**Kick-off: self-driving floor scrubber-dryer for quarantine wards**

Our customer cleans hospitals under contract, owns its machines and pays for their repairs. It needs a self-driving scrubber-dryer that disinfects ward corridors, so that no cleaner has to go in. We expect to build 300 a year. It is a mid-priced product: cost matters, but so do years of hard use.

**Work**
- Scrub a path at least 450 mm wide and leave it dry, in bends too.
- Carry 25 L of clean water, 18 L of recovered water and the ward's own 15 L drum of disinfectant (326 mm across, 260 mm high).
- Travel at 0.9 m/s or more. Work for an hour between visits by staff, at a feed of up to 2 L/min.

**Building**
- At most 800 mm wide, 1,000 mm long and 1,350 mm high with the drum aboard.
- At most 200 kg dry.
- Ramps of 7 % and door sills of 15 mm. There are open stairs.
- Floors are wet, and the outside is wiped with disinfectant daily.

**Power**
- 24 V, to suit the customer's 30 A chargers. The machine may draw 1,000 W in all.

**People**
- A touch anywhere along the front must stop it before the contact goes hard.
- The front must bear a push of 600 N.
- Emergency stop switches to IEC 60947-5-1, within reach from either side.
- With a flat battery, one person must be able to move it by hand, pulling with up to 300 N.

**Upkeep**
- The customer's mechanics replace wearing parts on site with ordinary hand tools. These parts should be cheap, and no repair should mean scrapping a large assembly.

Processes and suppliers are open.

**Design reasoning**

**1. The load cases**

At the limits, the machine weighs 200 kg dry and carries 25 + 18 + 15 = 58 kg of liquid, so 258 kg. On a 7 % ramp that takes 258 × 9.81 × 0.07 = 177 N, and rolling at 2 % adds 51 N: 228 N at the tyres. The other cases are 600 N on the front, 300 N on the handle, and a sill under every low part.

**2. Scrubbing half a metre within one metre of length**

A single 500 mm disc cannot sit between the tyres, whose inner faces are 430 mm apart. Ahead of them it adds 251 mm to the length and breaks the limit. I use two 249 mm discs side by side, 250 mm apart: 499 mm of path. They turn against each other, so their side pulls cancel.

The order from the front is bumper, castor, brushes, drive wheels, squeegee.

**3. Climbing on a wet floor**

One driven, steered front wheel would be simpler. But I estimate only about 480 N on the front wheel, and 228 N of pull would need a friction of 0.48. Two driven rear wheels carry most of the weight and turn the machine on the spot.

- Torque: 0.477 N m × 30 × 0.9 = 12.9 N m a wheel. At 100 mm radius the pair pulls 258 N against 228 N.
- Speed: 3,000 / 30 = 100 rpm on 200 mm wheels, 1.05 m/s.
- Brakes: 1 N m on each motor gives 600 N at the tyres and holds the ramp without power. A lever on the handle opens both while it is squeezed.
- Bearings: two 6204 in a turned aluminium housing, so the gearbox carries no wheel load.
- Frame: two 40 × 80 × 3 steel box rails. With 2,237 N midway on a 417 mm span, the stress is 233,000 / 27,900 = 8 MPa.

With full drum and recovery tank, I estimate that 167 N m lifts the castor, and that a 4.6 degree slope with 0.5 m/s² makes 107. Two small wheels behind the axle, 20 mm above the floor, catch a harder jerk.

**4. Even pressure on the bristles**

A single-hinged arm 230 mm long would tip the brushes by 12 degrees over a 50 mm lift. Four equal links keep the deck level instead. They are stainless, as disinfectant runs over them.

The actuator gives 750 N against a deck of about 18 kg. It runs on 20 mm after the brushes land and loads two springs. About 25 kg then rests on new brushes, and the deck can rise 22 mm over a bump. Each brush needs about 123 N × 0.3 × 0.10 m = 3.7 N m; its motor gives 4.8.

**5. Drying in bends**

A fixed squeegee leaves the wet path in a turn. This one swings 20 degrees each way about a pin 92 mm behind the axle, and springs centre it. The blades are about 680 mm long, and reach about 85 mm past the brushes on each side. A second 750 N actuator lifts the bar; about 4 kg at 120 mm from the hinge asks 57 N at its eye, 83 mm out.

The 150 W suction motor draws on the recovery tank, so the dirty water drops out on the way. A float ball shuts the way if the tank overfills.

**6. One hour from 25 litres**

At 2 L/min an hour takes 120 L, far too much to carry. So recovered water goes back to the clean tank through a strainer and three filters, and disinfectant is dosed in from the drum.

The drum could stand on the head, but it would hide the screen and reach 1,337 mm. It sits instead in the dished lid of the recovery tank: 949 + 260 = 1,209 mm.

**7. Touching people, missing stairs**

A sprung bar with limit switches has pivots that clog. I bond a hollow rubber strip to a steel bar; a touch drives its air to a pressure switch. It has 21 mm of air, but only 9 mm at its ends. The brakes' 600 N slow 228 kg at 2.6 m/s². From 0.2 m/s they would need 0.2² / (2 × 2.6) = 8 mm and leave 1 mm at the ends. From 0.1 m/s they need 2 mm, which leaves 7 mm, or 70 ms, for switch, relay and brakes. So the robot creeps at 0.1 m/s backward, and whenever a sensor sees something in its path within 0.8 m or falls silent. Slowing to that from full speed at 0.8 m/s² takes 0.68 m, plus 0.1 m for the delay.

A scanner looks 30 degrees down and finds an edge 585 mm ahead of the castor. Braking from full speed takes 1.05² / (2 × 2.6) = 0.21 m, plus 0.1 m for a delay of 0.1 s.

Bumper and two stop buttons work through a safety relay, which drops the motor contactor and disables the traction driver.

**8. Current and wet wiring**

The full load is 16 A for traction, 25 A for the power board and 3 A for logic: 44 A. A 60 Ah lithium iron phosphate pack lasts 60 / 44 = 1.4 h. Its leads are 16 mm² behind a 50 A fuse.

The electronics hang on one tray behind the front panel. The traction driver sits under a sloping hood, sockets down, and the hood's wall parts it from the dirty-water hoses. Cables run on tie mounts, with loops to the moving deck and actuators.

**9. Making 300 a year**

- Outer shells: 4 mm ABS, vacuum formed and routed. Injection moulds this large don't pay at 300. The front shell's flanks lean in by 3 degrees, so that it draws off its mould.
- Frame, shell brackets, shelves: S235, laser cut or sawn, bent, welded, powder coated. Shell holes are wide, to take up weld scatter.
- Brush deck, links, tank straps, the float cage's ring: stainless sheet, laser cut.
- Tanks: rotationally moulded HDPE, 5 mm walls, fluted to stiffen them. Their height scatters, so the lid seals sideways in a bored neck.
- Hubs, housings, rollers, filler cap: turned. Squeegee body and its carrier: milled aluminium.
- Blades and splash skirts: die cut flat, drawn to their curve by steel bands.
- Bought: gearmotors, brushes, castor, actuators, pumps, filters, battery, sensors, computer, safety relay.

**10. Assembly and service**

1. Weld and coat the base; hang the squeegee arm.
2. Raise the brush deck, pin its links, fit both actuators.
3. Bolt on drives, wheels and castor, then nose, bumper and squeegee bar.
4. Fit pumps, filters, battery and traction driver; lower the upright frame over them.
5. Add tanks, electronics tray and top shelf; lay hoses and harnesses.
6. Close the shells and skirt; fit handle, lid and drum; prove the stop circuit.

Brushes hang on magnets. The squeegee bar slides off once two star knobs are loose. The three water filters are behind a door with two thumb screws.

**11. Check against the brief**

- Path 450 mm: met, 499. The 1 mm between the discs relies on splayed bristles; to be tested.
- Dry in bends: to be tested.
- Disinfecting: not shown. The squeegee follows the brushes by 0.46 / 1.05 = 0.4 s, and most disinfectants need minutes. The customer must name the contact time; a wet pass with the bar raised has then to be worked out.
- Liquids: 25 L met: 396 × 211 × 320 mm inside makes 26.7 L, less about 0.4 L for flutes and corners. 15 L met: the lid holds the drum. 18 L recovered: not certain, 18.1 as drawn. The level switch trips at 294 mm of water: 294 × 310 × 206 makes 18.8 L, less about 0.7 L for flutes, pipes and basket. The clean tank's longer switch would hang 27 mm lower and trip at 16.4 L. The float valve shuts at 18.6 L. That leaves 0.5 L between them. But 1 % of scatter each way takes about 0.5 L, so a small tank misses 18 L: its mould must be larger, and both levels are to be checked by filling.
- 0.9 m/s: met, 1.05.
- One hour: met for the battery; to be tested for recycled water.
- Width 800 mm: met, 700 straight and about 710 with the squeegee swung.
- Length 1,000 mm: met, about 893 over the brake lever's clamp and 906 with the squeegee swung. Height 1,350: met, 1,209.
- 200 kg: met, 170.
- 7 % ramp: met for torque with the tools raised. The drag of brushes and squeegee can use up most of the spare 30 N, so scrubbing uphill is to be tested, as are grip and tipping.
- 15 mm sill: missed from a standstill, to be tested with a run-up. With the tools raised everything clears it, the bumper by only 2 mm. But from a standstill the drive wheels would need about 1,800 N × 0.1 m × 0.53 = 95 N m together and have 60 at peak, so they need a run-up. Stronger drives would need a friction of 0.53 / 0.85 = 0.62 on the wet edge, so after a stop there the robot backs off and takes a run at it. The door frame, seen within 0.8 m, would hold it to a creep, so only what stands in its path slows it. Grip on the sill's edge is to be tested.
- Stairs: to be tested forward, missed in reverse. Nothing finds an edge there: floor sensors must be added behind the drive wheels, and all edge sensors need safety outputs. Buttons and bumper fill the relay's two inputs, so a safety controller must replace it.
- 24 V: met, with a capped socket for the 30 A chargers. 1,000 W: not shown. Everything at its rating at once would draw 44 × 24 = 1,056 W, so the control board, which reads the pack's current, then slows the suction motor from 150 to 90 W: 996 W. But the pack's eight cells give 25.6 V, where 44 A is 1,126 W: the limit must act on measured watts and slow the drive too. Drying at that power is to be tested.
- Stop on touch: missed at full speed, where it relies on the sensors to slow the robot first. That limit is software, outside the safety relay. A relay can only stop the robot, not slow it: a safety-rated laser scanner must enforce the limit through the safety controller, which must measure the wheels' speed, at a higher price. Only the strip at floor level feels a touch; the body above it does not, and needs a strip of its own. At the creep of 0.1 m/s even the strip's ends have 7 mm to spare; the stop at that speed is to be tested.
- 600 N on the front: met at the bumper. At the bar's very end it puts up to 184 MPa in the nearer arm and 174 MPa in the bar, against a yield stress of 235. The plastic shells above are to be tested.
- 300 N on the handle: met for strength, 27,750 / 577 = 48 MPa in the grip, against a yield stress of about 205. Missed for tipping: 300 N × 0.92 m = 276 N m, and 167 lifts the castor: the robot could topple onto whoever pulls. Pulled at 0.5 m, 300 N makes 150 N m, but nobody can walk bent to a grip that low: grip and brake lever must go on the end of a drawbar hinged there. As the 167 is an estimate, tipping is to be tested. Moving the robot with a flat battery and the brushes down is to be tested, as their lift locks itself. The brake lever has no latch, so a hand must hold it; in return, nobody can leave the robot unbraked.
- Stop switches: met for reach, one on each side of the rear deck, 138 mm in and 0.98 m up. The parts list doesn't name IEC 60947-5-1, so the maker's declaration must be asked for.
- Upkeep: met for brushes, blades and filters, and for the float cage: three screws hold it on a gasket, as a welded one would take the recovery tank with it. Open for the tyres: they are moulded onto turned hubs, which go with them, so re-treading has to be priced. Missed for the bumper strip: it is bonded to its bar, so the bar goes with it. The strip must be clamped on from behind, with a seal, as a clamp under it would catch the sill. Its lips are only 2.4 mm thick there, too little to grip, so their shape has still to be worked out.
- Wet floors and daily wiping: to be tested.
- Years of hard use: no lives are worked out yet. The customer must give the yearly hours, from which those of drives, suction motor and pack follow.
- Cost: not costed.

The model that follows doesn't have the rear floor sensors, the safety outputs of all edge sensors, the safety controller and its scanner, the upper touch strip, the drawbar, the clamped bumper strip and the larger recovery tank yet, and all of them hold up its release.

design.py (build123d, millimetres) builds the pieces and their assembly, and ends with product, the parts list, where each made piece names the folder of its shop programs. Part 1 of 5:

FILE: design.py
"""Self-driving scrubber-dryer with a disinfectant jug. The front is -y; left and right are the robot's own, so left is +x."""
import functools
import math

from build123d import *


SIDES = (-1, 1)
CLEAR = {3: 3.4, 4: 4.5, 5: 5.5, 6: 6.6, 8: 9}  # ISO 273 clearance holes

# Axes
TRACK, WHEEL_D, WHEEL_W, AXLE_Y = 480, 200, 50, 170
BRUSH_X, BRUSH_Y, CASTOR_Y = 125, AXLE_Y - 250, AXLE_Y - 455  # the castor sweeps 89 and passes the bumper bar by 11
DECK_LIFT, SQUEEGEE_LIFT, SWING = 50, 17, 20  # 17 at the actuator's eye lifts the blade 40
HINGE_Y, HINGE_Z, SWING_Y, LIFT_Y = 232, 72, 262, 315  # squeegee

# Body shells
WALL, SHELL_HOLE, SKIRT_HOLE = 4, 6.5, 7.5  # wide holes take up the scatter of the welded brackets
SEAM_Y, SEAM_GAP = -100, 1  # widest line, where front and side shells meet
SHELL_Z0, SIDE_Z1, REAR_DECK_Z, SHELL_Z1 = 205, 919, 945, 1068
HEAD_HALF, HEAD_FRONT = 252, 250
HEAD_BACK, BODY_BACK, REAR_HALF = 205, 500, 150
TAPER, FORM_DRAFT = 1.7, 3
FRONT_N, FOOT_N, HEAD_N, BACK_N = 2.55, 2.8, 2, 4  # fullness of the plan: 2 is an ellipse
FLARE, SHOULDER_Z, SHOULDER_H, SHOULDER_DROP, SHOULDER_RUN = 27, 358, 64, 62, 200
FLARE_ROWS, TOWER_ROWS = tuple(range(170, 411, 15)), (410, 1105)
RECESS_Z0, RECESS_Z1, RECESS_Y, RECESS_DRAFT, RECESS_R, RECESS_EDGE = 862, 947, -232, 2, 10, 9
FOOT_SCREW_Z, TOP_SCREW_Z, SKIRT_SCREW_Z, STANDING_RISE, HANGING_DROP = 250, 905, 180, 19, 32
REAR_DECK_LINE = ((-2, 895, 0), (0.8, REAR_DECK_Z, 10), (30, REAR_DECK_Z, 0))  # inset, z, corner radius
LENS_Z, LENS_D = 1010, 15
PANEL_Z0, PANEL_Z1, PANEL_W0, PANEL_W1, PANEL_R, PANEL_GAP = 353, 812, 366, 338, 10, 1.5
PANEL_SCREWS = ((170, 381), (156, 796))  # x, z
SONAR_ZS, SONAR_W, SONAR_H = (537, 769), 46, 23
WINDOW_Z, WINDOW_W, WINDOW_H = 429, 96, 34
SCAN_Z, SCAN_W, SCAN_H = 265, 102, 20
SCAN_TILT = 30  # the floor scanner finds a drop 585 ahead of the castor; full and at full speed, the robot stops in 315
DOOR_Y, DOOR_Z, DOOR_W, DOOR_H, DOOR_T, DOOR_PLAY, DOOR_SCREW_PITCH, DOORWAY = 28, 369, 244, 150, 3, 0.4, 216, (188, 130)
LIDAR_Y, LIDAR_Z, LIDAR_D, LIDAR_H, LIDAR_SCREW_X, LIDAR_PORT_D, LIDAR_PCD, LIDAR_SINK = -298, 872, 108, 67, 36, 24, 70, 6.8
VENT_Z, VENT_W, VENT_H, VENT_PITCH, VENTS = 690, 160, 7, 16, 6

# Crown and top deck
CROWN_TOP, DISH_Z, DISH_INSET = 1103, 1073, 76
CROWN_LINE = ((-1, 1052, 0), (0.5, 1076, 12), (23, CROWN_TOP, 12), (38, CROWN_TOP, 12), (62, DISH_Z, 8),
              (DISH_INSET, DISH_Z, 0))  # inset, z, corner radius
TOP_DECK_T, TOP_DECK_INSET = 3, 67
DECK_SEAL_T, DECK_SEAT_Z, SCUPPER_AT, SCUPPER_FOOT = 1.5, DISH_Z + 1.25, (-50, -5), (-250, 60)  # gasket and drain of the dish
BEACON_AT, RESET_AT, INLET_AT, BEACON_D, BEACON_H = (0, -228), (-140, -120), (136, -130), 56, 51
SCREEN_Y, SCREEN_W, SCREEN_H = -95, 170, 105
PILLARS = [(-110, -185), (110, -185), (-110, -22), (110, -22)]

# Skirt
SKIRT_Z0, SKIRT_TOP, SKIRT_RISE, SKIRT_PEAK_Y, SKIRT_RUN = 58, 222, 64, -60, 250
SKIRT_HALF, SKIRT_FRONT, SKIRT_BACK, SKIRT_FRONT_N, SKIRT_BACK_N, SKIRT_DRAFT, SKIRT_EDGE, SKIRT_GAP = 321, 290, 536, 3.2, 4, 3, 11, 4
POD_X, POD_Y, POD_R, POD_TOP, POD_DOME, POD_BLEND = 280, -292, 62, 162, 46, 8
NOSE_Z, NOSE_W, NOSE_H, NOSE_FLOOR, NOSE_BACK, GRILLE_W, NOSE_SCREW_X, NOSE_SONAR_X, NOSE_SONAR_D = 135, 390, 48, -364, -345, 100, 58, 84, 20
BUMPER_Y, BUMPER_Z, BUMPER_R = -385, 35, 1500  # the back of the bar
BUMPER_ROWS = ((0, 25, 18), (280, 25, 18), (310, 24, 17.5), (330, 21, 14.5), (342, 15, 10), (349, 6, 4))  # along the bar, depth, half height
BAR_LENGTH, BAR_H, BAR_T, BUMPER_ARM_AT, ARM_BACK, ARM_W, ARM_H = 690, 30, 10, 200, 103, 30, 20
BAR_TAPER, NIPPLE_AT = ((305, 15), (330, 11.5), (345, 4)), 130  # along the bar and half its height
CHAMBER_ROWS = ((0, 21, 11.5), (280, 21, 11.5), (310, 20, 11), (330, 17, 8), (338, 13, 4.5), (342, 9, 2.5))  # air in the strip
ARCH_Y, ARCH_Z = 205, 145  # room for the squeegee

PLATE, STOUT, SHEET, THIN = 8, 4, 3, 1.5
BASE_Z, BASE_TOP, SHELF_Z, TOP_SHELF_Z = 223, 231, 460, REAR_DECK_Z - WALL  # the shelves' top faces
RAIL_X, RAIL_W, RAIL_H, RAIL_Y0, RAIL_Y1 = 50, 40, 80, -335, 345
CHEEK_X, DRIVE_PCD, SPIGOT_D = 170, 100, 64
CASTOR_H, CASTOR_HOLES, CASTOR_TRAIL = 128, (80, 60), 38
POST, POST_WALL, POST_PLACES, FOOT_PITCH = 25, 2, ((215, -122.5), (185, 285)), 64
POST_Z0, POST_Z1 = BASE_TOP + PLATE, TOP_SHELF_Z - STOUT - PLATE
RIB_ZS = (PANEL_SCREWS[0][1] - STANDING_RISE - STOUT, PANEL_SCREWS[1][1] + HANGING_DROP)
BRACKET_T, BRACKET_W, BRACKET_FOOT, BRACKET_PLAY, BRACKET_HOLE = 5, 16, 38, 0.3, 27
SKIRT_BRACKET_T, SKIRT_TAP_DEPTH = 12, 13
SPINE_DEPTH, SPINE_W, SPINE_Z0 = 42, 130, 240
SERVICE_Y, SERVICE_Z0, CHARGE_Z, ISOLATOR_X = 404, 266, 390, 92
CHARGE_DEPTH, CHARGE_SEAT = 38, 16  # the plates stand 5 behind the skirt, and 21 proud of the screws' heads
CHARGE_SOCKET, SERVICE_PITCH = (40, 28, 64), 48  # the socket's case; it stands opposite the isolator, in like holes
DOCK_Z, DOCK_W, DOCK_H, DOCK_DEPTH, DOCK_PITCH, REAR_SONAR_AT = 346, 102, 20, 17, 80, (102, 286)
# The drain hose leaves by a notch in the right shell, round the corner from the dock
DRAIN_SLOT_AT, DRAIN_SLOT_TURN, DRAIN_SLOT = (-187, 392, 368), 45, (126, 46)
HOOD_X, HOOD_Y, HOOD_W, HOOD_H, HOOD_ROOF, HOOD_FOOT, HOOD_SLOPE = -115, 312.5, 104, 135, 117, 34, 4  # over the traction driver
WEEP_AT = (HOOD_X, 360)  # what runs off the hood leaves here
HANDLE_D, HANDLE_WALL, HANDLE_X, HANDLE_Y, HANDLE_R, HANDLE_END, HANDLE_YS, HANDLE_LIFT = 22, 2, 185, 458, 44, 215, (235, 285), 16
HANDLE_KNEE, HANDLE_DROOP = 370, 27  # the grip dips behind the deck, 38 clear of the jug's cradle
GRIP_DROP = (HANDLE_Y - HANDLE_KNEE) * math.tan(math.radians(HANDLE_DROOP))
DECK_SPACER, SPACER_HOLE = (8.4, 21, 0, WALL), 23  # DIN 7349: the handle's screws clamp metal only, past the rear deck
CORE_D = HANDLE_D - 2 * HANDLE_WALL - 0.3
HANDLE_CORE = [(0, -86), (CORE_D, -86, 1), (CORE_D, 0), (HANDLE_D, 0), (HANDLE_D, 4, 1.5), (0, 4)]
PAD, PAD_FITTED, STRAP_W = (120, 25, 6), 4, 30  # foam under the straps
CLIFF_AT, CLIFF_Z, CLIFF_TURN, CLIFF_REACH = (286, -296), 125, 30, 68  # they watch the drive wheels' tracks, 470 ahead of them
# The anti-tip wheels clear a step of 20 and a ramp's foot of 10 degrees; they land at 11 degrees, and the worst load balances at 15
ANTI_TIP_Y, ANTI_TIP_D, ANTI_TIP_W, ANTI_TIP_GAP = 282, 34, 16, 20

AXLE_D, AXLE_KEY, KEY_LENGTH, KEY_ZS, GEAR_RATIO = 20, 6, 20, (-27, 77), 30  # keys to DIN 6885
BRAKE_PIVOT_Z, BRAKE_ARM, RELEASE_X, RELEASE_DROP, RELEASE_ARM, RELEASE_TURN = -130, 65, 112, 30, 30, 25  # hand release
BOWDEN_AT, BOWDEN_HOLE, RELEASE_RATIO = (168, 360), 10, RELEASE_ARM / (2 * BRAKE_ARM)
KEY_GRIP = 0.02  # P9 seats
AXLE_KEYWAY, BRUSH_KEYWAY = (AXLE_KEY, AXLE_D / 2 + 2.8), (5, 10.3)  # width, and reach from the axis
BEARING_ZS, SEAL_Z, FLANGE_T, HUB_HOLE_D = (-10, 36), 52, 10, 25  # bearings 6204, 20 x 47 x 14
CIRCLIP_GROOVE, CIRCLIP_GAP, CIRCLIP_LUG, CIRCLIP_B = 19, 3.6, 4, 2.6
CIRCLIP_SEAT = (CIRCLIP_GROOVE, BEARING_ZS[0] - 1.3, 1.3)  # DIN 471: diameter, z, width
RIM_D, RIM_Z0, RIM_Z1 = 184, (TRACK - WHEEL_W) / 2 - CHEEK_X, (TRACK + WHEEL_W) / 2 - CHEEK_X
BEARING_SEAT, AXLE_SEAT = 46.99, 20.01  # 47 K7 and 20 k6
HOUSING = [(BEARING_SEAT, -10, 0.5), (SPIGOT_D, -10, 1), (SPIGOT_D, 0), (118, 0, 0.5), (118, FLANGE_T, 0.5), (62, FLANGE_T), (62, 60, 1),
           (BEARING_SEAT, 60, 1), (BEARING_SEAT, 36), (41, 36), (41, 4), (BEARING_SEAT, 4)]
AXLE = [(0, -40), (AXLE_SEAT, -40, 1), (AXLE_SEAT, 50), (25, 50), (25, 62, 1), (AXLE_D, 62), (AXLE_D, 91.5, 1), (0, 91.5)]
WHEEL_HUB = [(20.02, 62, 0.6), (164, 62), (170, RIM_Z0), (RIM_D, RIM_Z0), (RIM_D, RIM_Z1), (170, RIM_Z1), (168, 92), (20.02, 92, 0.6)]

DECK_Z, DECK_TOP, DECK_R, DECK_WAIST, MOTOR_HOLES, NOZZLE_Y, TAIL_H = 68, 74, 132, 200, (70, 70), 62, 20
RIM_T, RIM_H, RIM_LENGTH, RIM_SCREWS, SPLASH_H = 5, 24, 450, (-200, -70, 70, 200), 58
SPLASH_SLOT = (-14, 0)  # the skirts hang 8 above the floor, and are set higher as the bristles wear
LINK_DECK_Y, LINK_FRAME_Y, LINK_ZS, LINK_T, BUSH_D, BUSH_SEAT = -145, 85, (112, 152), 6, 12, 1.5  # the flange and 0.5 of end play
LINK_LENGTH = math.hypot(LINK_FRAME_Y - LINK_DECK_Y, DECK_LIFT / 2)
BRUSH_D, BRUSH_H, HUB_ZS, DOG_R, DOG_D, MAGNET_HOLE, MAGNET_H = 249, 44, (30, 66), 34, 8, 12.1, 4
BRUSH_HUB = [(24, HUB_ZS[0], 0.5), (36, HUB_ZS[0], 1), (36, BRUSH_H), (90, BRUSH_H, 0.5), (90, 52, 0.5), (36, 52), (36, HUB_ZS[1], 0.5),
             (16.02, HUB_ZS[1], 0.5), (16.02, 38), (24, 38)]
ACTUATOR_OUT, CLEVIS_H, CLEVIS_GAP, CLEVIS_HOLE = 245, 21, 22, 6.2
EYE_Z = DECK_TOP + CLEVIS_H
SADDLE_Z, SADDLE_X, SADDLE_END, SPRING_FITTED, SPRING_FREE = EYE_Z + ACTUATOR_OUT + CLEVIS_H, 45, 14, 50, 90
OVERTRAVEL, FLOAT = 20, 22  # once its tool is down, an actuator runs on and lifts its saddle against the springs; a bump lifts it further
GUIDE_HOLE, GUIDE_PLAY = 10.6, 2  # one guide runs in a hole, the other in a slot that takes up the error of their pitch
SPRING_D, SPRING_WIRE, STOP_SLEEVE = 20, 1.5, (11, 14, 0, SPRING_FITTED - FLOAT)  # with the deck, 25 kg on new brushes, 22 on worn ones
CLEVIS_PIN = [(0, -22.5), (6, -22.5, 0.5), (6, 19), (10, 19), (10, 21, 0.3), (0, 21)]
CLEVIS_GROOVE = (5, -20, 0.8)  # DIN 6799: diameter, z, width

SQUEEGEE_HALF, SQUEEGEE_Z0, SQUEEGEE_Z1, PORT_Y, HOSE_BORE = 335, 26, 48, 402, 32
FRONT_BLADE_Y, FRONT_BLADE_R, REAR_BLADE_Y, REAR_BLADE_R = 380, 1400, 424, 850  # the body's two faces
BLADE_T, BLADE_H, BAND_H, BLADE_SCREW_Z, FRONT_BLADE_LENGTH, REAR_BLADE_LENGTH = 3, 46, 20, 36, 676, 688
BLADE_NOTCH, FRONT_BLADE_SCREWS, REAR_BLADE_SCREWS = (6, 8), (-300, -190, -60, 60, 190, 300), (-280, -170, -40, 40, 170, 280)
KNOB_AT, END_WHEEL_AT, END_WHEEL_D, ROLLER_X, ROLLER_Y = (88, 398), (320, 352), 60, 118, 335
BLADE_SLOT, ROLLER_SLOT, END_PLUG = (-2, 4), (-2, 5), (18, 22)  # slots level the blades, take up their wear and set their fold
ROLLER_D, BLADE_FLEX = 34, 3  # the blades fold back until the rollers land
ROLLER_AXLE_D, ROLLER_FLANGE, ROLLER_SLEEVE_H, WASHER_T = 12, 2, 12, 1.6  # the flange clamps on 200 mm2 beside the slot
ROLLER_SLEEVE = [(8.2, 0, 0.2), (20, 0, 0.3), (20, ROLLER_FLANGE, 0.3), (ROLLER_AXLE_D - 0.02, ROLLER_FLANGE),
                 (ROLLER_AXLE_D - 0.02, ROLLER_SLEEVE_H, 0.2), (8.2, ROLLER_SLEEVE_H, 0.2)]
CARRIER_HALF, CARRIER_Z0, CARRIER_Z1, CARRIER_TOP, STOP_PIN_Y = 33, 58, 86, 105, SWING_Y - 30
FORK_Y, HINGE_DEPTH, SWING_BUSH_D, STOP_PIN_D = LIFT_Y - 13, 19, 14, 12
HOSE_PORT, PORT_SEAT, CHANNEL_DEPTH, BLADE_TAP_DEPTH = (HOSE_BORE - 4, HOSE_BORE, 0, 45), (HOSE_BORE + 0.1, 12), 3, 11
CENTRING_D, CENTRING_WIRE, CENTRING_FREE = 11, 1.4, 60  # 50 N mm a degree, against 12 from the raised squeegee's weight
SPRING_ANCHORS = ((17, 288, CARRIER_Z1), (95, 312, SQUEEGEE_Z1 + STOUT))
SWING_PIN = [(0, 48.5), (12, 48.5, 0.5), (12, 52), (20, 52), (20, 57, 0.3), (11.96, 57), (11.96, 91, 0.5), (0, 91)]
SWING_GROOVE = (9, 87.1, 1.3)  # DIN 6799

# Jug
JUG_Y, JUG_Z, JUG_D, JUG_SHOULDER, JUG_TOP, CAP_D, CAP_H = 275, REAR_DECK_Z + WALL, 326, 212, 260, 182, 40
JUG_OUTLET, JUG_STEP = (133, -80, 170), 174

TANK_H, TANK_WALL, TANK_R, TANK_PLAY, FLUTE_R, FLUTE_DEPTH, NECK_DOME = 330, 5, 14, 1.5, 40, 6, 12
SIDE_PLAY, NECK_PLAY = 3.5, 4  # the mouldings scatter by 1%
CLEAN_HALF, CLEAN_YS, FILLER_AT, FILLER_D, FILLER_TOP = 203, (-76, 145), (-160, 102), 46, 960  # 25 L; its switch stops the recycling at 22
RECOVERY_HALF, RECOVERY_YS, MOUTH_D, MOUTH_TOP = 160, (CLEAN_YS[1] + STOUT + 2 * TANK_PLAY,
                                                       368), 136, 949.5  # switch at 18.1 L, ball shuts at 18.6
CLEAN_OUTLET, RECYCLE_INLET, RECYCLE_OUTLET, DRAIN_AT, STANDPIPE_AT = (-168, -40), (135, 105), (82, 318), (-125, 333), (-80, 333)
DOSING_INLET, EXHAUST_AT, EXHAUST_Z = (128, 12), (219, 308), BASE_Z - 12
# The feed strainer hangs behind the right wheel, as the exhaust filter does behind the left: a hand reaches both under the skirt's arch
FEED_AT, FEED_OUTLET, FEED_EARS, FEED_BOSS_D, FEED_BOSS_H, FEED_HEAD = (-224, 308), (-28, -46), [(-30, -8), (29, -11)], 34, 16, 30
ELBOW_OUT, ELBOW_TAIL, ELBOW_THREAD, THREAD_PITCH, THREAD_ZS = 38, 50, 26.4, 1.814, (2, FEED_BOSS_H)  # G 3/4 to ISO 228
# The lid's O-ring is squeezed 20% in the bored neck, and seals whether that stands 9 low or 5 high
MOUTH_BORE, MOUTH_BORE_DEPTH, MOUTH_LEAD, LID_RING_Z, LID_CORD, LID_GROOVE = 128, 28, 1.5, REAR_DECK_Z + 9.9, 5, (120, -22, 6.5)
# Two bends lead the jet up into the tank's neck, above the level at which the ball shuts; without the basket they swing aside
BEND_R, BEND_REACH, BEND_TURN, BEND_GRIP = 22, 60, -36, 16
BASKET_D, BASKET_H, BASKET_SOCKET, BASKET_GRIP, BASKET_RISER = 76, 120, 36, 8, 68  # the short grip lets a hand draw it off
CUFF_T, CUFF_FITTED, CAGE_FLANGE = 12, 17, 7  # two suction gaskets in a stack are squeezed 15 to 43% over the scatter of the tank's height
LOW_SWITCH_AT, DIP_TUBE, STRAINER_GRIP = (15, -40), (10, 14, 70, TANK_H), 12  # the strainer hangs 30 above the floor and its sludge
FILTER_HEAD, BOWL_X, BOWL_PITCH = 176, 4, 60  # each bowl can drop 90
LEVEL_ATS, SUCTION_AT, STRAP_X, STRAP_Y, STRAP_HOLE = ((60, -40), (-50, 182)), (106, 200), -105, 50, 14
SUCTION_Z, BUFFER_H, BUFFER_R, CAGE_DEPTH, BALL_D = SHELF_Z + TANK_H + CAGE_FLANGE + CUFF_FITTED, 15, 62, 106, 36
SPIGOT = [(5, -30), (7.6, -30), (9.4, -24), (9.4, -8), (22, -8, 0.5), (22, 0), (9.9, 0), (9.9, 4, 0.5), (5, 4)]  # for hose of 8 bore
DRAIN_SPIGOT = [(19, -36), (24, -36), (27, -29), (27, -8), (40, -8, 0.5), (40, 0), (24.9, 0), (24.9, 4, 0.5), (19, 4)]  # 25 bore
SPIGOT_NECK, DRAIN_NECK = (8, -23, 12), (25, -28, 16)  # behind the barb, for the clip: diameter, z, width
FILLER_CAP = [(0, -16), (FILLER_D - 2 * TANK_WALL - 1, -16, 1.5), (FILLER_D - 2 * TANK_WALL - 1, 0), (54, 0, 0.5), (54, 12, 3), (0, 12)]
STANDPIPE, SUCTION_GASKET = (HOSE_BORE - 4, HOSE_BORE, -35, TANK_H - 100), (32, 62, 0, CUFF_T)  # bore, diameter, from, to
LID_RING = [(110, -26, 0.5), (MOUTH_BORE - 0.8, -26, 2), (MOUTH_BORE - 0.8, 0, 0.5), (110, 0, 0.5)]
FILLER_COLLAR, MOUTH_COLLAR = (FILLER_D - 0.5, FILLER_D + 16, 0, 1.5), (MOUTH_D - 0.5, MOUTH_D + 24, 0, 1.5)  # they keep spills out of the body
CAGE_D, CAGE_WINDOW_D, CAGE_PIN_HOLE, SEAT_D, SEAT_Z, VENT_D = 45, 20, 3.9, 27, -10.5, 3
CAGE_SEAL_T, CAGE_SEAT, CAGE_RIM, CAGE_RIM_D = 1.5, 1.25, 5, 84  # the rim is screwed through the tank's top to a ring inside
FLOAT_CAGE = [(38, -CAGE_DEPTH, 0.5), (CAGE_D, -CAGE_DEPTH, 1), (CAGE_D, CAGE_SEAT), (CAGE_RIM_D, CAGE_SEAT), (CAGE_RIM_D, CAGE_RIM),
              (64, CAGE_RIM), (64, CAGE_FLANGE, 0.5), (SEAT_D, CAGE_FLANGE),
              (SEAT_D, SEAT_Z), (38, -16)]
LID_LINE = ((0, 12, 0), (80, 12, 6), (92, 2, 6), (146, 2, 10), (152, 40, 0))  # middle of its wall: radius, z, corner radius

BATTERY, BATTERY_Y, BATTERY_STRAP_X, BATTERY_STOP_HOLES = (330, 160, 205), 110, 130, [(18, -15), (18, 15)]
TRAY_Y, TRAY_W, TRAY_LIP, STANDOFF_H, BOARD_T = -138, 360, 30, 10, 1.6
POWER_BOARD, POWER_BOARD_Z, CONTROL_BOARD, CONTROL_BOARD_Z = (240, 130), 335, (150, 100), 535
TRAY_WINDOWS = [(-150, 436), (150, 436), (150, 895), (-45, 445)]
CABLE_HOLES = [(-90, 215), (0, 215), (90, 215), (-105, -300), (0, -290), (105, -300)]
HEAD_CABLE_HOLES, CABLE_HOLE_D = [(-60, -190), (60, -190)], 36
STOPS, STOP_HOLE = [(side * 212, 165) for side in SIDES], 22.3  # one on each open shoulder of the rear deck; IEC 60947-5-1
CAMERA_Y, CAMERA_SCREWS, SPEAKER_T, EAR_T = -318, [(-12, -176), (12, -176)], 22, 3


# ---------------------------------------------------------------- helpers
def tan(degrees):
    return math.tan(math.radians(degrees))


def polar(radius, degrees):
    return radius * math.cos(math.radians(degrees)), radius * math.sin(math.radians(degrees))


def pairs(*points):
    """Each point on the right, then on the left."""
    return [(side * x, *rest) for x, *rest in points for side in SIDES]


def grid(dx, dy):
    return sorted({(a * dx / 2, b * dy / 2) for a in SIDES for b in SIDES})


def facing(point, way):
    return Plane(point, z_dir=way).location


def block(x0, x1, y0, y1, z0, z1):
    return Solid.make_box(x1 - x0, y1 - y0, z1 - z0, Plane((x0, y0, z0)))


def rod(d, z0, z1, x=0, y=0):
    return Solid.make_cylinder(d / 2, z1 - z0, Plane((x, y, z0)))


def hexagon(across, z0, z1):
    return Solid.extrude(Face(Wire.make_polygon([(*polar(across / math.sqrt(3), a), z0) for a in range(0, 360, 60)])), (0, 0, z1 - z0))


def discs(d, points):
    return [Face(Wire.make_circle(d / 2, Plane((x, y, 0)))) for x, y in points]


def rounded_line(corners):
    """A line through (x, y, radius) or (x, y, z, radius) with its corners rounded."""
    edges, start = [], Vector(corners[0][:-1])
    for before, (*point, radius), after in zip(corners, corners[1:], corners[2:]):
        corner = Vector(*point)
        u, v = (Vector(before[:-1]) - corner).normalized(), (Vector(after[:-1]) - corner).normalized()
        run = radius / tan(u.get_angle(v) / 2)
        edges += [Edge.make_line(start, corner + u * run), Edge.make_tangent_arc(corner + u * run, -u, corner + v * run)]
        start = corner + v * run
    return edges + [Edge.make_line(start, corners[-1][:-1])]


def folded(corners, t, width):
    """Sheet bent through the (x, z) corners of its middle line, with an inside radius of one thickness."""
    line = rounded_line([(*c, 1.5 * t) for c in corners])
    beside = lambda edge, u, side: edge @ u + Vector(0, 0, side * t / 2).cross(edge % u)
    edges = [Edge.make_line(beside(e, u, -1), beside(e, u, 1)) for e, u in ((line[0], 0), (line[-1], 1))]
    for edge in line:
        for side in SIDES:
            points = [beside(edge, u, side) for u in (0, 0.5, 1)]
            edges.append(Edge.make_line(*points[::2]) if edge.geom_type == GeomType.LINE else Edge.make_three_point_arc(*points))
    return Solid.extrude(Plane.XZ.offset(width / 2) * Face(Wire.combine(edges)[0]), (0, width, 0))


def rolled(radius, t, height, length):
    """Strip rolled to an inside radius. It bulges toward +x, with the middle of its inside at the origin."""
    half = math.degrees(length / 2 / radius)
    section = Face(Wire.make_polygon([(*polar(r, -half), z)
                                      for r, z in ((radius, 0), (radius + t, 0), (radius + t, height), (radius, height))]))
    return Solid.revolve(section, 2 * half, Axis.Z).translate((-radius, 0, 0))


def on_roll(radius, alongs, z, out=0):
    """Places on rolled strip, so far along its inside; their z points outward."""
    return [Pos(-radius, 0, z) * Rot(0, 0, math.degrees(along / radius)) * Plane.YZ.offset(radius + out).location for along in alongs]


def chamfered(profile):
    """The (r, z) corners of a turned outline given as (diameter, z) or (diameter, z, chamfer)."""
    points, out = [Vector(p[0] / 2, p[1]) for p in profile], []
    for k, (point, given) in enumerate(zip(points, profile)):
        near = (points[k - 1], points[(k + 1) % len(points)])
        out += [point + (other - point).normalized() * given[2] for other in near] if len(given) > 2 else [point]
    return [(round(p.X, 4), round(p.Y, 4)) for p in out]


def half_section(profile):
    return Face(Wire.make_polygon([(r, 0, z) for r, z in chamfered(profile)]))


def sleeve(inner, outer, z0, z1, edge=0):
    return [(d, z, edge)[:3 if edge else 2] for d, z in ((inner, z0), (outer, z0), (outer, z1), (inner, z1))]


def turned(profile):
    with BuildPart() as piece:
        revolve(half_section(profile), Axis.Z)
    return piece.part


# ---------------------------------------------------------------- the skin
def ease(t):
    t = min(max(t, 0), 1)
    return t * t * (3 - 2 * t)


def oval(angle, half, length, n, z, draft=0):
    """A point of a plan outline. Angle 0 is straight ahead, 90 the widest line on +x, from which it leans in by the draft."""
    s, c = math.sin(math.radians(angle)), math.cos(math.radians(angle))
    r = (abs(s) ** n + abs(c) ** n) ** (-1 / n)
    return Vector((half - length * r * abs(c) * tan(draft)) * r * s, SEAM_Y - length * r * c, z)


def body_point(angle, z):
    """The white body: a tapering tower that flares over a shoulder into its foot."""
    grow, ahead = (SHELL_Z1 - z) * tan(TAPER), math.cos(math.radians(angle)) > 0
    length, n = (HEAD_FRONT, FRONT_N) if ahead else (BODY_BACK, BACK_N)
    along = (oval(angle, HEAD_HALF, length, n, z).Y - SEAM_Y) / SHOULDER_RUN
    foot = ease((SHOULDER_Z - SHOULDER_DROP * (1 - math.exp(-along ** 2)) - z) / SHOULDER_H + 0.5)
    return oval(angle, HEAD_HALF + grow + FLARE * foot, length + grow, n + (FOOT_N - FRONT_N) * foot * ahead, z, FORM_DRAFT * ahead)


def head_point(angle, z):
    grow = (SHELL_Z1 - z) * tan(TAPER)
    length, n = (HEAD_FRONT, FRONT_N) if math.cos(math.radians(angle)) > 0 else (HEAD_BACK, HEAD_N)
    return oval(angle, HEAD_HALF + grow, length + grow, n, z, FORM_DRAFT)


def skirt_point(angle, z):
    grow = (SKIRT_TOP - z) * tan(SKIRT_DRAFT)
    length, n = (SKIRT_FRONT, SKIRT_FRONT_N) if math.cos(math.radians(angle)) > 0 else (SKIRT_BACK, SKIRT_BACK_N)
    return oval(angle, SKIRT_HALF + grow, length + grow, n, z)


def outward(skin, angle, z):
    return (skin(angle + 0.01, z) - skin(angle - 0.01, z)).cross(skin(angle, z + 0.5) - skin(angle, z - 0.5)).normalized()


def row(skin, angles, z, depth):
    """Points of a level section that lie depth under the skin."""
    ways = [outward(skin, a, z) for a in angles]
    return [skin(a, z) - Vector(n.X, n.Y) * (depth / (1 - n.Z ** 2)) for a, n in zip(angles, ways)]


def closed_curve(points):
    return Wire([Edge.make_spline(points, periodic=True, parameters=list(range(len(points) + 1)))])


def ring(skin, z, depth=0):
    return closed_curve(row(skin, [a + 4.5 for a in range(-180, 180, 9)], z, depth))


def plan(skin, z, depth):
    return Face(ring(skin, z, depth).translate((0, 0, -z)))


def skinned(*zones):
    """One solid from lofts that follow one another, each a list of sections, shut by two flat ends."""
    faces = [face for zone in zones for face in Shell.make_loft(zone, ruled=len(zone) == 2).faces()]
    return Solid(Shell([Face(zones[0][0]), *faces, Face(zones[-1][-1])])).fix()


def half_ring(skin, middle, z, depth, overrun=30):
    """The front (middle 0) or rear (180) half of a level section, run on straight past the widest line."""
    angles = [middle - 89.98, *range(middle - 84, middle + 85, 6), middle + 89.98]
    points, near = row(skin, angles, z, depth), row(skin, (middle - 89.7, middle + 89.7), z, depth)
    start, end = (near[0] - points[0]).normalized(), (points[-1] - near[1]).normalized()
    step = (points[1] - points[0]).length
    curve = Edge.make_spline(points, [start * step, end * step], parameters=list(range(len(points))), scale=False)
    return Wire([curve, *Wire.make_polygon([points[-1], points[-1] + end * (overrun / abs(end.Y)),
                                            points[0] - start * (overrun / abs(start.Y)), points[0]], close=False).edges()])


@functools.cache
def half_body(middle, depth=0):
    return skinned(*[[half_ring(body_point, middle, z, depth, 30 + depth) for z in rows] for rows in (FLARE_ROWS, TOWER_ROWS)])


def swept(corners, depth, section):
    """A solid whose side follows the (inset, z, radius) corners, depth under its skin; section(z, inset) gives its plan."""
    zones = [[(e @ u, e % u) for u in ((0, 1) if e.geom_type == GeomType.LINE else (0, 0.25, 0.5, 0.75, 1))]
             for e in rounded_line(corners)[:-1]]
    return skinned(*[[section(at.Y - way.X * depth, at.X + way.Y * depth) for at, way in zone] for zone in zones])


def spot(skin, angle, z):
    """A place on the skin: z points out of it, y up along it."""
    n = outward(skin, angle, z)
    return Plane(skin(angle, z), Vector(0, 0, 1).cross(n), n).location


def front_spot(skin, x, z):
    low, high = -90, 90
    for _ in range(30):
        middle = (low + high) / 2
        low, high = (middle, high) if skin(middle, z).X < x else (low, middle)
    return spot(skin, low if x else 0, z)


def side_spot(y, z):
    """A place on the left flank of the body."""
    low, high = 90, 135
    for _ in range(30):
        middle = (low + high) / 2
        low, high = (middle, high) if body_point(middle, z).Y < y else (low, middle)
    return spot(body_point, low, z)


def both(skin, places):
    return [spot(skin, side * angle, z) for angle, z in places for side in SIDES]


def screw_holes(spots, d):
    return [place * Solid.make_cylinder(d / 2, 4 * WALL, Plane.XY.offset(-2 * WALL)) for place in spots]


def screw_slots(spots, d, low, high):
    """Slots that run along the y axis of each place."""
    with BuildSketch(Plane.XY.offset(-2 * WALL)) as outline:
        SlotCenterPoint((0, (low + high) / 2), (0, high), d)
    return [place * Solid.extrude(outline.sketch.face(), (0, 0, 4 * WALL)) for place in spots]


FRONT_SPOTS = both(body_point, [(76, FOOT_SCREW_Z), (76, TOP_SCREW_Z)])
SIDE_SPOTS = both(body_point, [(angle, z) for z in (FOOT_SCREW_Z, TOP_SCREW_Z) for angle in (96, 138)])
REAR_SPOTS = both(body_point, [(162, FOOT_SCREW_Z), (162, TOP_SCREW_Z)])
HEAD_SPOTS = both(head_point, [(angle, REAR_DECK_Z + STANDING_RISE) for angle in (108, 156)])
FRONT_SKIRT_SPOTS, REAR_SKIRT_SPOTS = (both(skirt_point, [(angle, SKIRT_SCREW_Z) for angle in angles]) for angles in ((70, 86), (99, 153)))
SKIRT_SPOTS = FRONT_SKIRT_SPOTS + REAR_SKIRT_SPOTS
DOOR_SPOTS = [side_spot(DOOR_Y + side * DOOR_SCREW_PITCH / 2, SHELF_Z - STOUT - HANGING_DROP) for side in SIDES]
HOLDER_SPOT, BOWDEN_SPOT = spot(body_point, -143, 830), spot(body_point, 156, 785)
LIDAR_PORT = facing((0, RECESS_Y, TOP_SCREW_Z), (0, -1, 0))
LIDAR_SPOTS = [Pos(side * LIDAR_SCREW_X, 0, 0) * LIDAR_PORT for side in SIDES]
PANEL_SPOTS = [front_spot(body_point, side * x, z) for x, z in PANEL_SCREWS for side in SIDES]


@functools.cache
def front_body(depth):
    """The front half of the body with the lidar's recess, depth under its skin."""
    nose = body_point(0, RECESS_Z0).Y
    back, mouth = RECESS_Y + depth, nose - 30
    with BuildPart() as body:
        add(half_body(0, depth))
        with BuildSketch(Plane.YZ) as recess:
            Polygon(*[(y, RECESS_Z0 - depth + (y - nose) * tan(RECESS_DRAFT)) for y in (mouth, back)],
                    *[(y, RECESS_Z1 + depth - (y - nose) * tan(RECESS_DRAFT)) for y in (back, mouth)], align=None)
            fillet(recess.vertices().group_by(Axis.X)[-1], RECESS_R + depth)
        extrude(amount=2 * HEAD_HALF, both=True, mode=Mode.SUBTRACT)
        fillet([e for face in body.faces() for rim in face.inner_wires() for e in rim.edges()], RECESS_EDGE - depth)
    return body.part


def panel_outline(grow=0):
    with BuildSketch() as outline:
        Polygon((-PANEL_W0 / 2 - grow, PANEL_Z0 - grow), (PANEL_W0 / 2 + grow, PANEL_Z0 - grow),
                (PANEL_W1 / 2 + grow, PANEL_Z1 + grow), (-PANEL_W1 / 2 - grow, PANEL_Z1 + grow), align=None)
        fillet(outline.vertices(), PANEL_R + grow)
    return outline.sketch


def front_openings():
    with BuildSketch() as openings:
        add(panel_outline(PANEL_GAP))
        with Locations((0, SCAN_Z)):
            SlotOverall(SCAN_W, SCAN_H)
    return openings.sketch


def make_front_shell():
    with BuildPart() as shell:
        add(front_body(0))
        add(block(-400, 400, -500, SEAM_Y - SEAM_GAP, SHELL_Z0, SHELL_Z1), mode=Mode.INTERSECT)
        add(front_body(WALL), mode=Mode.SUBTRACT)
        extrude(Plane.XZ * front_openings(), 500, mode=Mode.SUBTRACT)
        add(screw_holes(FRONT_SPOTS, SHELL_HOLE) + screw_holes([spot(body_point, 0, LENS_Z)], LENS_D), mode=Mode.SUBTRACT)
        add(screw_holes(LIDAR_SPOTS, SHELL_HOLE) + screw_holes([LIDAR_PORT], LIDAR_PORT_D), mode=Mode.SUBTRACT)
    return shell.part


def panel_openings():
    with BuildSketch() as openings:
        with Locations(*[(0, z) for z in SONAR_ZS]):
            SlotOverall(SONAR_W, SONAR_H)
        with Locations((0, WINDOW_Z)):
            RectangleRounded(WINDOW_W, WINDOW_H, 5.5)
    return openings.sketch


def make_front_panel():
    with BuildPart() as panel:
        add(half_body(0))
        extrude(Plane.XZ * panel_outline(), 500, mode=Mode.INTERSECT)
        add(half_body(0, WALL), mode=Mode.SUBTRACT)
        extrude(Plane.XZ * panel_openings(), 500, mode=Mode.SUBTRACT)
        add(screw_holes(PANEL_SPOTS, SHELL_HOLE), mode=Mode.SUBTRACT)
    return panel.part


@functools.cache
def side_shell():
    with BuildPart() as shell:
        add(block(REAR_HALF + SEAM_GAP, 400, SEAM_Y, 500, SHELL_Z0, SIDE_Z1))
        add(half_body(180), mode=Mode.INTERSECT)
        add(half_body(180, WALL), mode=Mode.SUBTRACT)
        add(screw_holes(SIDE_SPOTS[1::2], SHELL_HOLE), mode=Mode.SUBTRACT)
    return shell.part


def door_outline(w, h):
    with BuildSketch(Plane.YZ) as outline:
        with Locations((DOOR_Y, DOOR_Z)):
            RectangleRounded(w, h, 12)
    return outline.sketch


def make_left_shell():
    with BuildPart() as shell:
        add(side_shell())
        extrude(door_outline(*DOORWAY), 400, mode=Mode.SUBTRACT)
        add(screw_holes(DOOR_SPOTS, SHELL_HOLE), mode=Mode.SUBTRACT)
    return shell.part


def make_filter_door():
    """It laps over the doorway all round."""
    with BuildPart() as door:
        add(half_body(180, -DOOR_PLAY - DOOR_T))
        extrude(door_outline(DOOR_W, DOOR_H), 400, mode=Mode.INTERSECT)
        add(half_body(180, -DOOR_PLAY), mode=Mode.SUBTRACT)
        add(screw_holes(DOOR_SPOTS, SHELL_HOLE), mode=Mode.SUBTRACT)
    return door.part


def rear_openings():
    with BuildSketch() as vents:
        with Locations((0, VENT_Z)), GridLocations(0, VENT_PITCH, 1, VENTS):
            SlotOverall(VENT_W, VENT_H)
        with Locations((0, CHARGE_Z)):
            RectangleRounded(93, 47, 7)
        with Locations((0, DOCK_Z)):
            SlotOverall(DOCK_W, DOCK_H)
        add(discs(44, pairs((ISOLATOR_X, CHARGE_Z))) + discs(38, pairs(REAR_SONAR_AT)))
    return vents.sketch


def make_rear_cover():
    with BuildPart() as cover:
        add(block(-REAR_HALF, REAR_HALF, 340, 500, SHELL_Z0, SIDE_Z1))
        add(half_body(180), mode=Mode.INTERSECT)
        add(half_body(180, WALL), mode=Mode.SUBTRACT)
        extrude(Plane.XZ * rear_openings(), -500, mode=Mode.SUBTRACT)
        add(screw_holes(REAR_SPOTS, SHELL_HOLE) + screw_holes([BOWDEN_SPOT], BOWDEN_HOLE), mode=Mode.SUBTRACT)
    return cover.part


def drain_slot():
    with BuildSketch(Plane(DRAIN_SLOT_AT, polar(1, DRAIN_SLOT_TURN), polar(1, DRAIN_SLOT_TURN + 90))) as slot:
        SlotOverall(*DRAIN_SLOT)
    return slot.sketch


def make_right_shell():
    with BuildPart() as shell:
        mirror(side_shell(), Plane.YZ)
        extrude(drain_slot(), 40, both=True, mode=Mode.SUBTRACT)
        add(screw_holes([HOLDER_SPOT], RIVET_D), mode=Mode.SUBTRACT)
    return shell.part


@functools.cache
def head_back_body(depth):
    return skinned([half_ring(head_point, 180, z, depth, 30 + depth) for z in (REAR_DECK_Z - 35, SHELL_Z1 + 35)])


def make_head_back():
    with BuildPart() as shell:
        add(block(-400, 400, SEAM_Y, 500, REAR_DECK_Z + 0.5, SHELL_Z1))
        add(head_back_body(0), mode=Mode.INTERSECT)
        add(head_back_body(WALL), mode=Mode.SUBTRACT)
        add(screw_holes(HEAD_SPOTS, SHELL_HOLE), mode=Mode.SUBTRACT)
    return shell.part


@functools.cache
def rear_deck_body(depth):
    return swept(REAR_DECK_LINE, depth,
                 lambda z, inset: half_ring(body_point, 180, SIDE_Z1, inset, 30 + depth).translate((0, 0, z - SIDE_Z1)))


def neck_holes():
    return discs(MOUTH_D + 2 * NECK_PLAY, [(0, JUG_Y)]) + discs(FILLER_D + 2 * NECK_PLAY, [FILLER_AT])


def rear_deck_openings():
    with BuildSketch() as openings:
        add(neck_holes() + discs(STOP_HOLE, STOPS))
        add(Face(head_ring(0, 44)))
    return openings.sketch


def make_rear_deck():
    with BuildPart() as deck:
        add(block(-400, 400, SEAM_Y, 500, SIDE_Z1 + SEAM_GAP, SHELL_Z1))
        add(rear_deck_body(0), mode=Mode.INTERSECT)
        add(rear_deck_body(WALL), mode=Mode.SUBTRACT)
        extrude(Plane.XY.offset(SIDE_Z1) * rear_deck_openings(), 50, mode=Mode.SUBTRACT)
        for d, points in ((CLEAR[4], HEAD_FEET), (SPACER_HOLE, HANDLE_SCREWS)):
            add(screw_holes([Pos(*p, REAR_DECK_Z) for p in points], d), mode=Mode.SUBTRACT)
    return deck.part


def head_ring(z, inset):
    return ring(head_point, SHELL_Z1, inset).translate((0, 0, z - SHELL_Z1))


@functools.cache
def crown_body(depth):
    """The rim of the head and the dish inside it, depth under the skin."""
    return swept(CROWN_LINE, depth, head_ring)


def crown_openings():
    with BuildSketch() as openings:
        with Locations((0, SCREEN_Y)):
            RectangleRounded(SCREEN_W + 4, SCREEN_H + 4, 6)
        add(discs(40, [BEACON_AT]) + discs(34, [RESET_AT, INLET_AT]) + discs(26, [SCUPPER_AT]))
    return openings.sketch


def make_crown():
    with BuildPart() as crown:
        add(crown_body(0))
        split(bisect_by=Plane.XY.offset(SHELL_Z1 + 0.5))
        add(crown_body(WALL), mode=Mode.SUBTRACT)
        extrude(Plane.XY.offset(DISH_Z) * crown_openings(), 2 * WALL, both=True, mode=Mode.SUBTRACT)
        add(screw_holes([Pos(*p, DISH_Z) for p in PILLARS], CLEAR[5]), mode=Mode.SUBTRACT)
    return crown.part


def make_top_deck():
    with BuildPart() as deck:
        with BuildSketch():
            add(Face(head_ring(0, TOP_DECK_INSET)))
            with Locations((0, SCREEN_Y)):
                RectangleRounded(SCREEN_W + 1, SCREEN_H + 1, 4, mode=Mode.SUBTRACT)
            add(discs(22.3, [BEACON_AT, RESET_AT]) + discs(12.3, [INLET_AT, SCUPPER_AT]) + discs(CLEAR[5], PILLARS), mode=Mode.SUBTRACT)
        extrude(amount=TOP_DECK_T)
    return deck.part


def make_deck_gasket():
    with BuildPart() as gasket:
        with BuildSketch():
            add(Face(head_ring(0, TOP_DECK_INSET + 1)))
            add(crown_openings(), mode=Mode.SUBTRACT)
            add(discs(CLEAR[5], PILLARS), mode=Mode.SUBTRACT)
        extrude(amount=DECK_SEAL_T)
    return gasket.part


def skirt_top(y):
    return SKIRT_TOP + SKIRT_RISE * ease(1 - abs(y - SKIRT_PEAK_Y) / SKIRT_RUN)


def pod(depth, foot):
    with BuildPart() as dome:
        with BuildSketch(Plane.XZ) as half:
            Polygon((0, foot), *[(POD_R - depth - (z - SKIRT_Z0) * tan(SKIRT_DRAFT), z) for z in (foot, POD_TOP - depth)],
                    (0, POD_TOP - depth), align=None)
            fillet(half.vertices().group_by(Axis.Y)[-1].sort_by(Axis.X)[-1], POD_DOME - depth)
        revolve()
    return dome.part


@functools.cache
def skirt_body(depth):
    """The dark base with its raised sides and corner pods, depth under the skin."""
    foot, angles = SKIRT_Z0 - 20, range(-180, 180, 6)

    def edge_ring(turn, ledge=0):
        """A line round the rounded top edge: turn is 0 on the wall and 90 on the ledge."""
        points, (run, rise) = [], polar(SKIRT_EDGE - depth, turn)
        for angle in angles:
            y = skirt_point(angle, SKIRT_TOP).Y
            steep = math.hypot(1, skirt_top(y + 0.5) - skirt_top(y - 0.5))
            points.append(row(skirt_point, [angle], skirt_top(y) - SKIRT_EDGE, SKIRT_EDGE - run + ledge)[0] + Vector(0, 0, rise * steep))
        return closed_curve(points)

    level = lambda z, inset: closed_curve(row(skirt_point, angles, z, inset))
    edge, ledge = [edge_ring(turn) for turn in (3, 32, 61, 90)], edge_ring(90, 30)
    with BuildPart() as body:
        add(skinned([level(foot - depth, depth), edge[0]], edge, [edge[-1], ledge], [ledge, level(300 - depth, 50)]))
        with Locations(*[Location((side * POD_X, POD_Y), 90 + side * 50) for side in SIDES]):
            add(pod(depth, foot + 2))
        split(bisect_by=Plane.XY.offset(foot + 5))
        fillet([e for e in body.edges() if e.geom_type == GeomType.BSPLINE
                and all(math.dist((abs((e @ u).X), (e @ u).Y), (POD_X, POD_Y)) < POD_R + 2 for u in (0, 0.5, 1))
                and foot + 6 < (e @ 0.5).Z < POD_TOP + 1], POD_BLEND + depth)
    return body.part


def skirt_arch():
    with BuildSketch() as arch:
        Polygon((ARCH_Y - 20, SKIRT_Z0 - 20), (500, SKIRT_Z0 - 20), (500, ARCH_Z), (ARCH_Y + 15, ARCH_Z), align=None)
        fillet(arch.vertices().group_by(Axis.Y)[-1].sort_by(Axis.X)[0], 30)
    return arch.sketch


def nose_slot(grow=0):
    with BuildSketch() as slot:
        with Locations((0, NOSE_Z)):
            SlotOverall(NOSE_W + 2 * grow, NOSE_H + 2 * grow)
    return slot.sketch


def skirt_opening():
    return plan(body_point, SKIRT_TOP, -SKIRT_GAP)


@functools.cache
def skirt_ring():
    with BuildPart() as skirt:
        add(skirt_body(0))
        split(bisect_by=Plane.XY.offset(SKIRT_Z0))
        add(skirt_body(WALL), mode=Mode.SUBTRACT)
        extrude(Pos(0, 0, SHELL_Z0) * skirt_opening(), 120, (0, 0, 1), mode=Mode.SUBTRACT)
        extrude(Plane.XZ * nose_slot(), 500, mode=Mode.SUBTRACT)
        extrude(Plane.YZ * skirt_arch(), 400, both=True, mode=Mode.SUBTRACT)
        add(screw_holes(SKIRT_SPOTS, SKIRT_HOLE), mode=Mode.SUBTRACT)
    return skirt.part


def make_skirt():
    """It draws off forward on four screws, and bares the lower screws of the front shell."""
    with BuildPart() as skirt:
        add(skirt_ring())
        add(block(-400, 400, SEAM_Y - SEAM_GAP, 500, 0, SHELF_Z), mode=Mode.SUBTRACT)  # the seam on the flanks
    return skirt.part


def make_rear_skirt():
    with BuildPart() as skirt:
        add(skirt_ring())
        add(block(-400, 400, -500, SEAM_Y, 0, SHELF_Z), mode=Mode.SUBTRACT)
    return skirt.part


def nose_outline():
    with BuildSketch() as outline:
        add(plan(skirt_point, NOSE_Z + 30, WALL + 0.5))
        with Locations((0, NOSE_BACK)):
            Rectangle(NOSE_W + 16, 100, align=(Align.CENTER, Align.MAX), mode=Mode.INTERSECT)
    return outline.sketch


def nose_pockets():
    with BuildSketch() as pockets:
        add(nose_slot())
        Rectangle(GRILLE_W, 4 * NOSE_Z, mode=Mode.SUBTRACT)
        fillet([v for v in pockets.vertices() if abs(v.X) < GRILLE_W], 5.5)
    return pockets.sketch


def grille_slots():
    with BuildSketch() as slots:
        with Locations((0, NOSE_Z)), GridLocations(0, 12, 1, 3):
            SlotOverall(GRILLE_W - 14, 7)
    return slots.sketch


def speaker_pocket():
    with BuildSketch() as pocket:
        with Locations((0, NOSE_Z)):
            RectangleRounded(90, 42, 6)
    return pocket.sketch

def make_nose_insert():
    with BuildPart() as nose:
        extrude(Pos(0, 0, NOSE_Z) * nose_outline(), 30, both=True)
        extrude(Plane.XZ.offset(-NOSE_FLOOR) * nose_pockets(), 50, mode=Mode.SUBTRACT)
        extrude(Plane.XZ.offset(-NOSE_BACK) * speaker_pocket(), SPEAKER_T + 1, mode=Mode.SUBTRACT)
        extrude(Plane.XZ * grille_slots(), 500, mode=Mode.SUBTRACT)
        with BuildSketch(Plane.XZ):
            add(discs(CLEAR[5], pairs((NOSE_SCREW_X, NOSE_Z))) + discs(NOSE_SONAR_D, pairs((NOSE_SONAR_X, NOSE_Z))))
        extrude(amount=-NOSE_FLOOR, mode=Mode.SUBTRACT)
    return nose.part


def make_bumper_bar():
    return pierced_roll(**BUMPER_BAR)


def bumper_section(along, depth, half):
    return on_roll(BUMPER_R, [along], 0, BAR_T - 3)[0] * Rot(0, 90, 0) * Wire.make_ellipse(depth + 3, half)


def bumper_body(rows):
    (_, *full), (straight, *_) = rows[:2]
    ends = [[bumper_section(side * along, *size) for along, *size in rows[1:]] for side in SIDES]
    return skinned(ends[0][::-1], [bumper_section(straight * k / 3, *full) for k in range(-3, 4)], ends[1])


def bumper_seat():
    with BuildPart() as seat:
        add(Pos(-1, 0, -BAR_H / 2) * rolled(BUMPER_R - 1, BAR_T + 1, BAR_H, BAR_LENGTH + 1))
        add(tapers(BUMPER_R, BAR_TAPER, 0), mode=Mode.SUBTRACT)
    return seat.part


def make_bumper_strip():
    """Its lips clasp the bar all round and are bonded there; it shuts in the air that a touch drives to the pressure switch."""
    with BuildPart() as strip:
        add(bumper_body(BUMPER_ROWS))
        add(Pos(-90, 0, -50) * rolled(BUMPER_R - 90, 90, 100, 800), mode=Mode.SUBTRACT)
        add(bumper_seat(), mode=Mode.SUBTRACT)
        add(bumper_body(CHAMBER_ROWS), mode=Mode.SUBTRACT)
    return strip.part


def make_bumper_arm():
    top, front, back = BASE_Z - PLATE - BUMPER_Z, ARM_W / 2 - ARM_BACK, -ARM_W / 2 - ARM_BACK
    with BuildPart() as arm:
        with BuildSketch(Plane.XZ) as outline:
            Polygon((0, -ARM_H / 2), (0, ARM_H / 2), (front, ARM_H / 2), (front, top), (back, top), (back, -ARM_H / 2), align=None)
            fillet([v for v in outline.vertices() if v.X < -1 and v.Y < ARM_H], 20)
        extrude(amount=PLATE / 2, both=True)
    return arm.part


# ---------------------------------------------------------------- the frame
def upright(place, z):
    """Where a bracket stands behind a place on the skin: x points outward, and the origin is at height z."""
    out = place.z_axis.direction
    inside = place.position - out * (WALL + BRACKET_PLAY)
    return Plane((inside.X, inside.Y, z), (out.X, out.Y, 0), (0, 0, 1)).location


def xy(place, *point):
    return tuple((place * Pos(*point)).position)[:2]


POSTS = pairs(*POST_PLACES)
FOOT_SCREWS = [(x, y + dy) for x, y in POSTS for _, dy in grid(0, FOOT_PITCH)]
HANDLE_SCREWS = pairs(*[(HANDLE_X, y) for y in HANDLE_YS])
BODY_SPOTS = FRONT_SPOTS + SIDE_SPOTS + REAR_SPOTS
STANDING = [upright(p, BASE_TOP) for p in BODY_SPOTS if p.position.Z < SHELF_Z] + [upright(p, RIB_ZS[0] + STOUT) for p in PANEL_SPOTS[:2]]
HANGING = [upright(p, TOP_SHELF_Z - STOUT) for p in BODY_SPOTS if p.position.Z > SHELF_Z] + [upright(p, RIB_ZS[1]) for p in PANEL_SPOTS[2:]]
HANGING += [upright(p, SHELF_Z - STOUT) for p in DOOR_SPOTS]
HEAD_BRACKETS = [upright(p, REAR_DECK_Z) for p in HEAD_SPOTS]
HEAD_FEET = [xy(p, -BRACKET_HOLE, 0) for p in HEAD_BRACKETS]
BUMPER = Location((0, BUMPER_Y, BUMPER_Z), -90)
BUMPER_ARMS = [BUMPER * Pos(-BUMPER_R, 0) * Rot(0, 0, side * math.degrees(BUMPER_ARM_AT / BUMPER_R)) * Pos(BUMPER_R - 0.1, 0)
               for side in SIDES]
BUMPER_FEET = [arm * Location((-ARM_BACK, 0, BASE_Z - PLATE - BUMPER_Z), 90) for arm in BUMPER_ARMS]
BUMPER_SCREWS = [xy(foot, *p) for foot in BUMPER_FEET for p in grid(0, FOOT_PITCH)]
NIPPLE = BUMPER * on_roll(BUMPER_R, [NIPPLE_AT], 0)[0] * Rot(180, 0, 0)
CLIFFS = [Location((side * CLIFF_AT[0], CLIFF_AT[1], CLIFF_Z), -90 + side * (90 - CLIFF_TURN)) for side in SIDES]
SPINE = spot(body_point, 0, SPINE_Z0) * Pos(0, 0, -SPINE_DEPTH - SHEET)


def make_base_plate():
    with BuildPart() as plate:
        with BuildSketch():
            add(plan(body_point, BASE_TOP, 12))
            with Locations(*pairs((BRUSH_X, BRUSH_Y + 16))):  # brush motors and feed hoses
                RectangleRounded(96, 128, 30, mode=Mode.SUBTRACT)
            with Locations((0, BRUSH_Y + 19), (0, LIFT_Y - 19)):  # actuators
                SlotCenterToCenter(38, 54, rotation=90, mode=Mode.SUBTRACT)
            with Locations((0, 410)):  # suction hose
                RectangleRounded(130, 110, 20, mode=Mode.SUBTRACT)
            add(discs(CABLE_HOLE_D, CABLE_HOLES) + discs(PORT_SEAT[0] + 0.2, [EXHAUST_AT]), mode=Mode.SUBTRACT)
            add(discs(BOWDEN_HOLE, [BOWDEN_AT]) + discs(12, [SCUPPER_FOOT]) + discs(16, [WEEP_AT]), mode=Mode.SUBTRACT)
            add(discs(SADDLE_PILLAR[0] + 0.3, GUIDES), mode=Mode.SUBTRACT)  # the pillars stand through these, on the rails
            add(discs(FEED_BOSS_D + 1, [FEED_AT]) + discs(12, [xy(FEED, *FEED_OUTLET)]), mode=Mode.SUBTRACT)
            add(discs(5, [xy(p) for p in FEED_SCREWS + HOOD_SCREWS]), mode=Mode.SUBTRACT)
            add(discs(8, FOOT_SCREWS + BUMPER_SCREWS), mode=Mode.SUBTRACT)
            add(discs(5, BASE_UNIT_SCREWS + BATTERY_SCREWS + BATTERY_STOP_SCREWS + TRAY_SCREWS), mode=Mode.SUBTRACT)
        extrude(amount=PLATE)
    return plate.part


def box_section(w, h, wall):
    with BuildSketch() as section:
        RectangleRounded(w, h, 2 * wall)
        RectangleRounded(w - 2 * wall, h - 2 * wall, wall, mode=Mode.SUBTRACT)
    return section.sketch


def make_rail():
    with BuildPart() as rail:
        extrude(box_section(RAIL_W, RAIL_H, SHEET), RAIL_Y1 - RAIL_Y0)
    return rail.part


def make_cheek():
    top, (tail, low) = BASE_Z - WHEEL_D / 2, (ANTI_TIP_Y - AXLE_Y, ANTI_TIP_GAP + (ANTI_TIP_D - WHEEL_D) / 2)
    with BuildPart() as cheek:
        with BuildSketch() as outline:
            Polygon((-102, top), (-102, -5), (-45, -64), (50, -64), (tail - 15, low - 13), (tail + 13, low - 13), (tail + 13, top), align=None)
            fillet([v for v in outline.vertices() if low - 12 < v.Y < top - 1], 25)
            fillet([v for v in outline.vertices() if v.Y < low - 12], 13)
            add(discs(8, [(tail, low)]), mode=Mode.SUBTRACT)
            add(discs(SPIGOT_D + 0.3, [(0, 0)]) + discs(CLEAR[8], DRIVE_HOLES), mode=Mode.SUBTRACT)
            add(discs(8, [(LINK_FRAME_Y - AXLE_Y, z + DECK_LIFT / 2 - WHEEL_D / 2) for z in LINK_ZS]), mode=Mode.SUBTRACT)
        extrude(amount=PLATE)
    return cheek.part


def make_castor_seat():
    with BuildPart() as seat:
        with BuildSketch():
            RectangleRounded(136, 2 * (CASTOR_Y - NOSE_BACK), 3)
            add(discs(8, grid(*CASTOR_HOLES)), mode=Mode.SUBTRACT)  # castor plate to EN 12532, 80 x 60
        extrude(amount=BASE_Z - RAIL_H - CASTOR_H)
        add([place * rod(5, -16, 0) for place in SEAT_TAPS], mode=Mode.SUBTRACT)
    return seat.part


SEAT_TAPS = [facing((side * NOSE_SCREW_X, NOSE_BACK - CASTOR_Y, NOSE_Z - CASTOR_H), (0, -1, 0)) for side in SIDES]


def lug(width, height, hole):
    """A round-ended lug that stands height from its hole, along +y."""
    with BuildPart() as piece:
        with BuildSketch():
            Circle(width / 2)
            Rectangle(width, height, align=(Align.CENTER, Align.MIN))
            Circle(hole / 2, mode=Mode.SUBTRACT)
        extrude(amount=PLATE)
    return piece.part


def make_hinge_lug():
    return lug(30, BASE_Z - RAIL_H - HINGE_Z, BUSH_D)


def make_clevis_lug():
    return lug(24, CLEVIS_H, CLEVIS_HOLE)


SADDLE_PILLAR, HEAD_PILLAR = (20, SADDLE_Z - OVERTRAVEL - BASE_Z, 8, 19, 1), (14, DISH_Z - WALL - TOP_SHELF_Z, 5, 17, 2)


def pillar(d, length, thread, depth, ends):
    with BuildPart() as piece:
        add(rod(d, 0, length))
        add([rod(thread, length - depth, length), rod(thread, 0, depth)][:ends], mode=Mode.SUBTRACT)
    return piece.part


def make_saddle_pillar():
    return pillar(*SADDLE_PILLAR)


def make_head_pillar():
    return pillar(*HEAD_PILLAR)
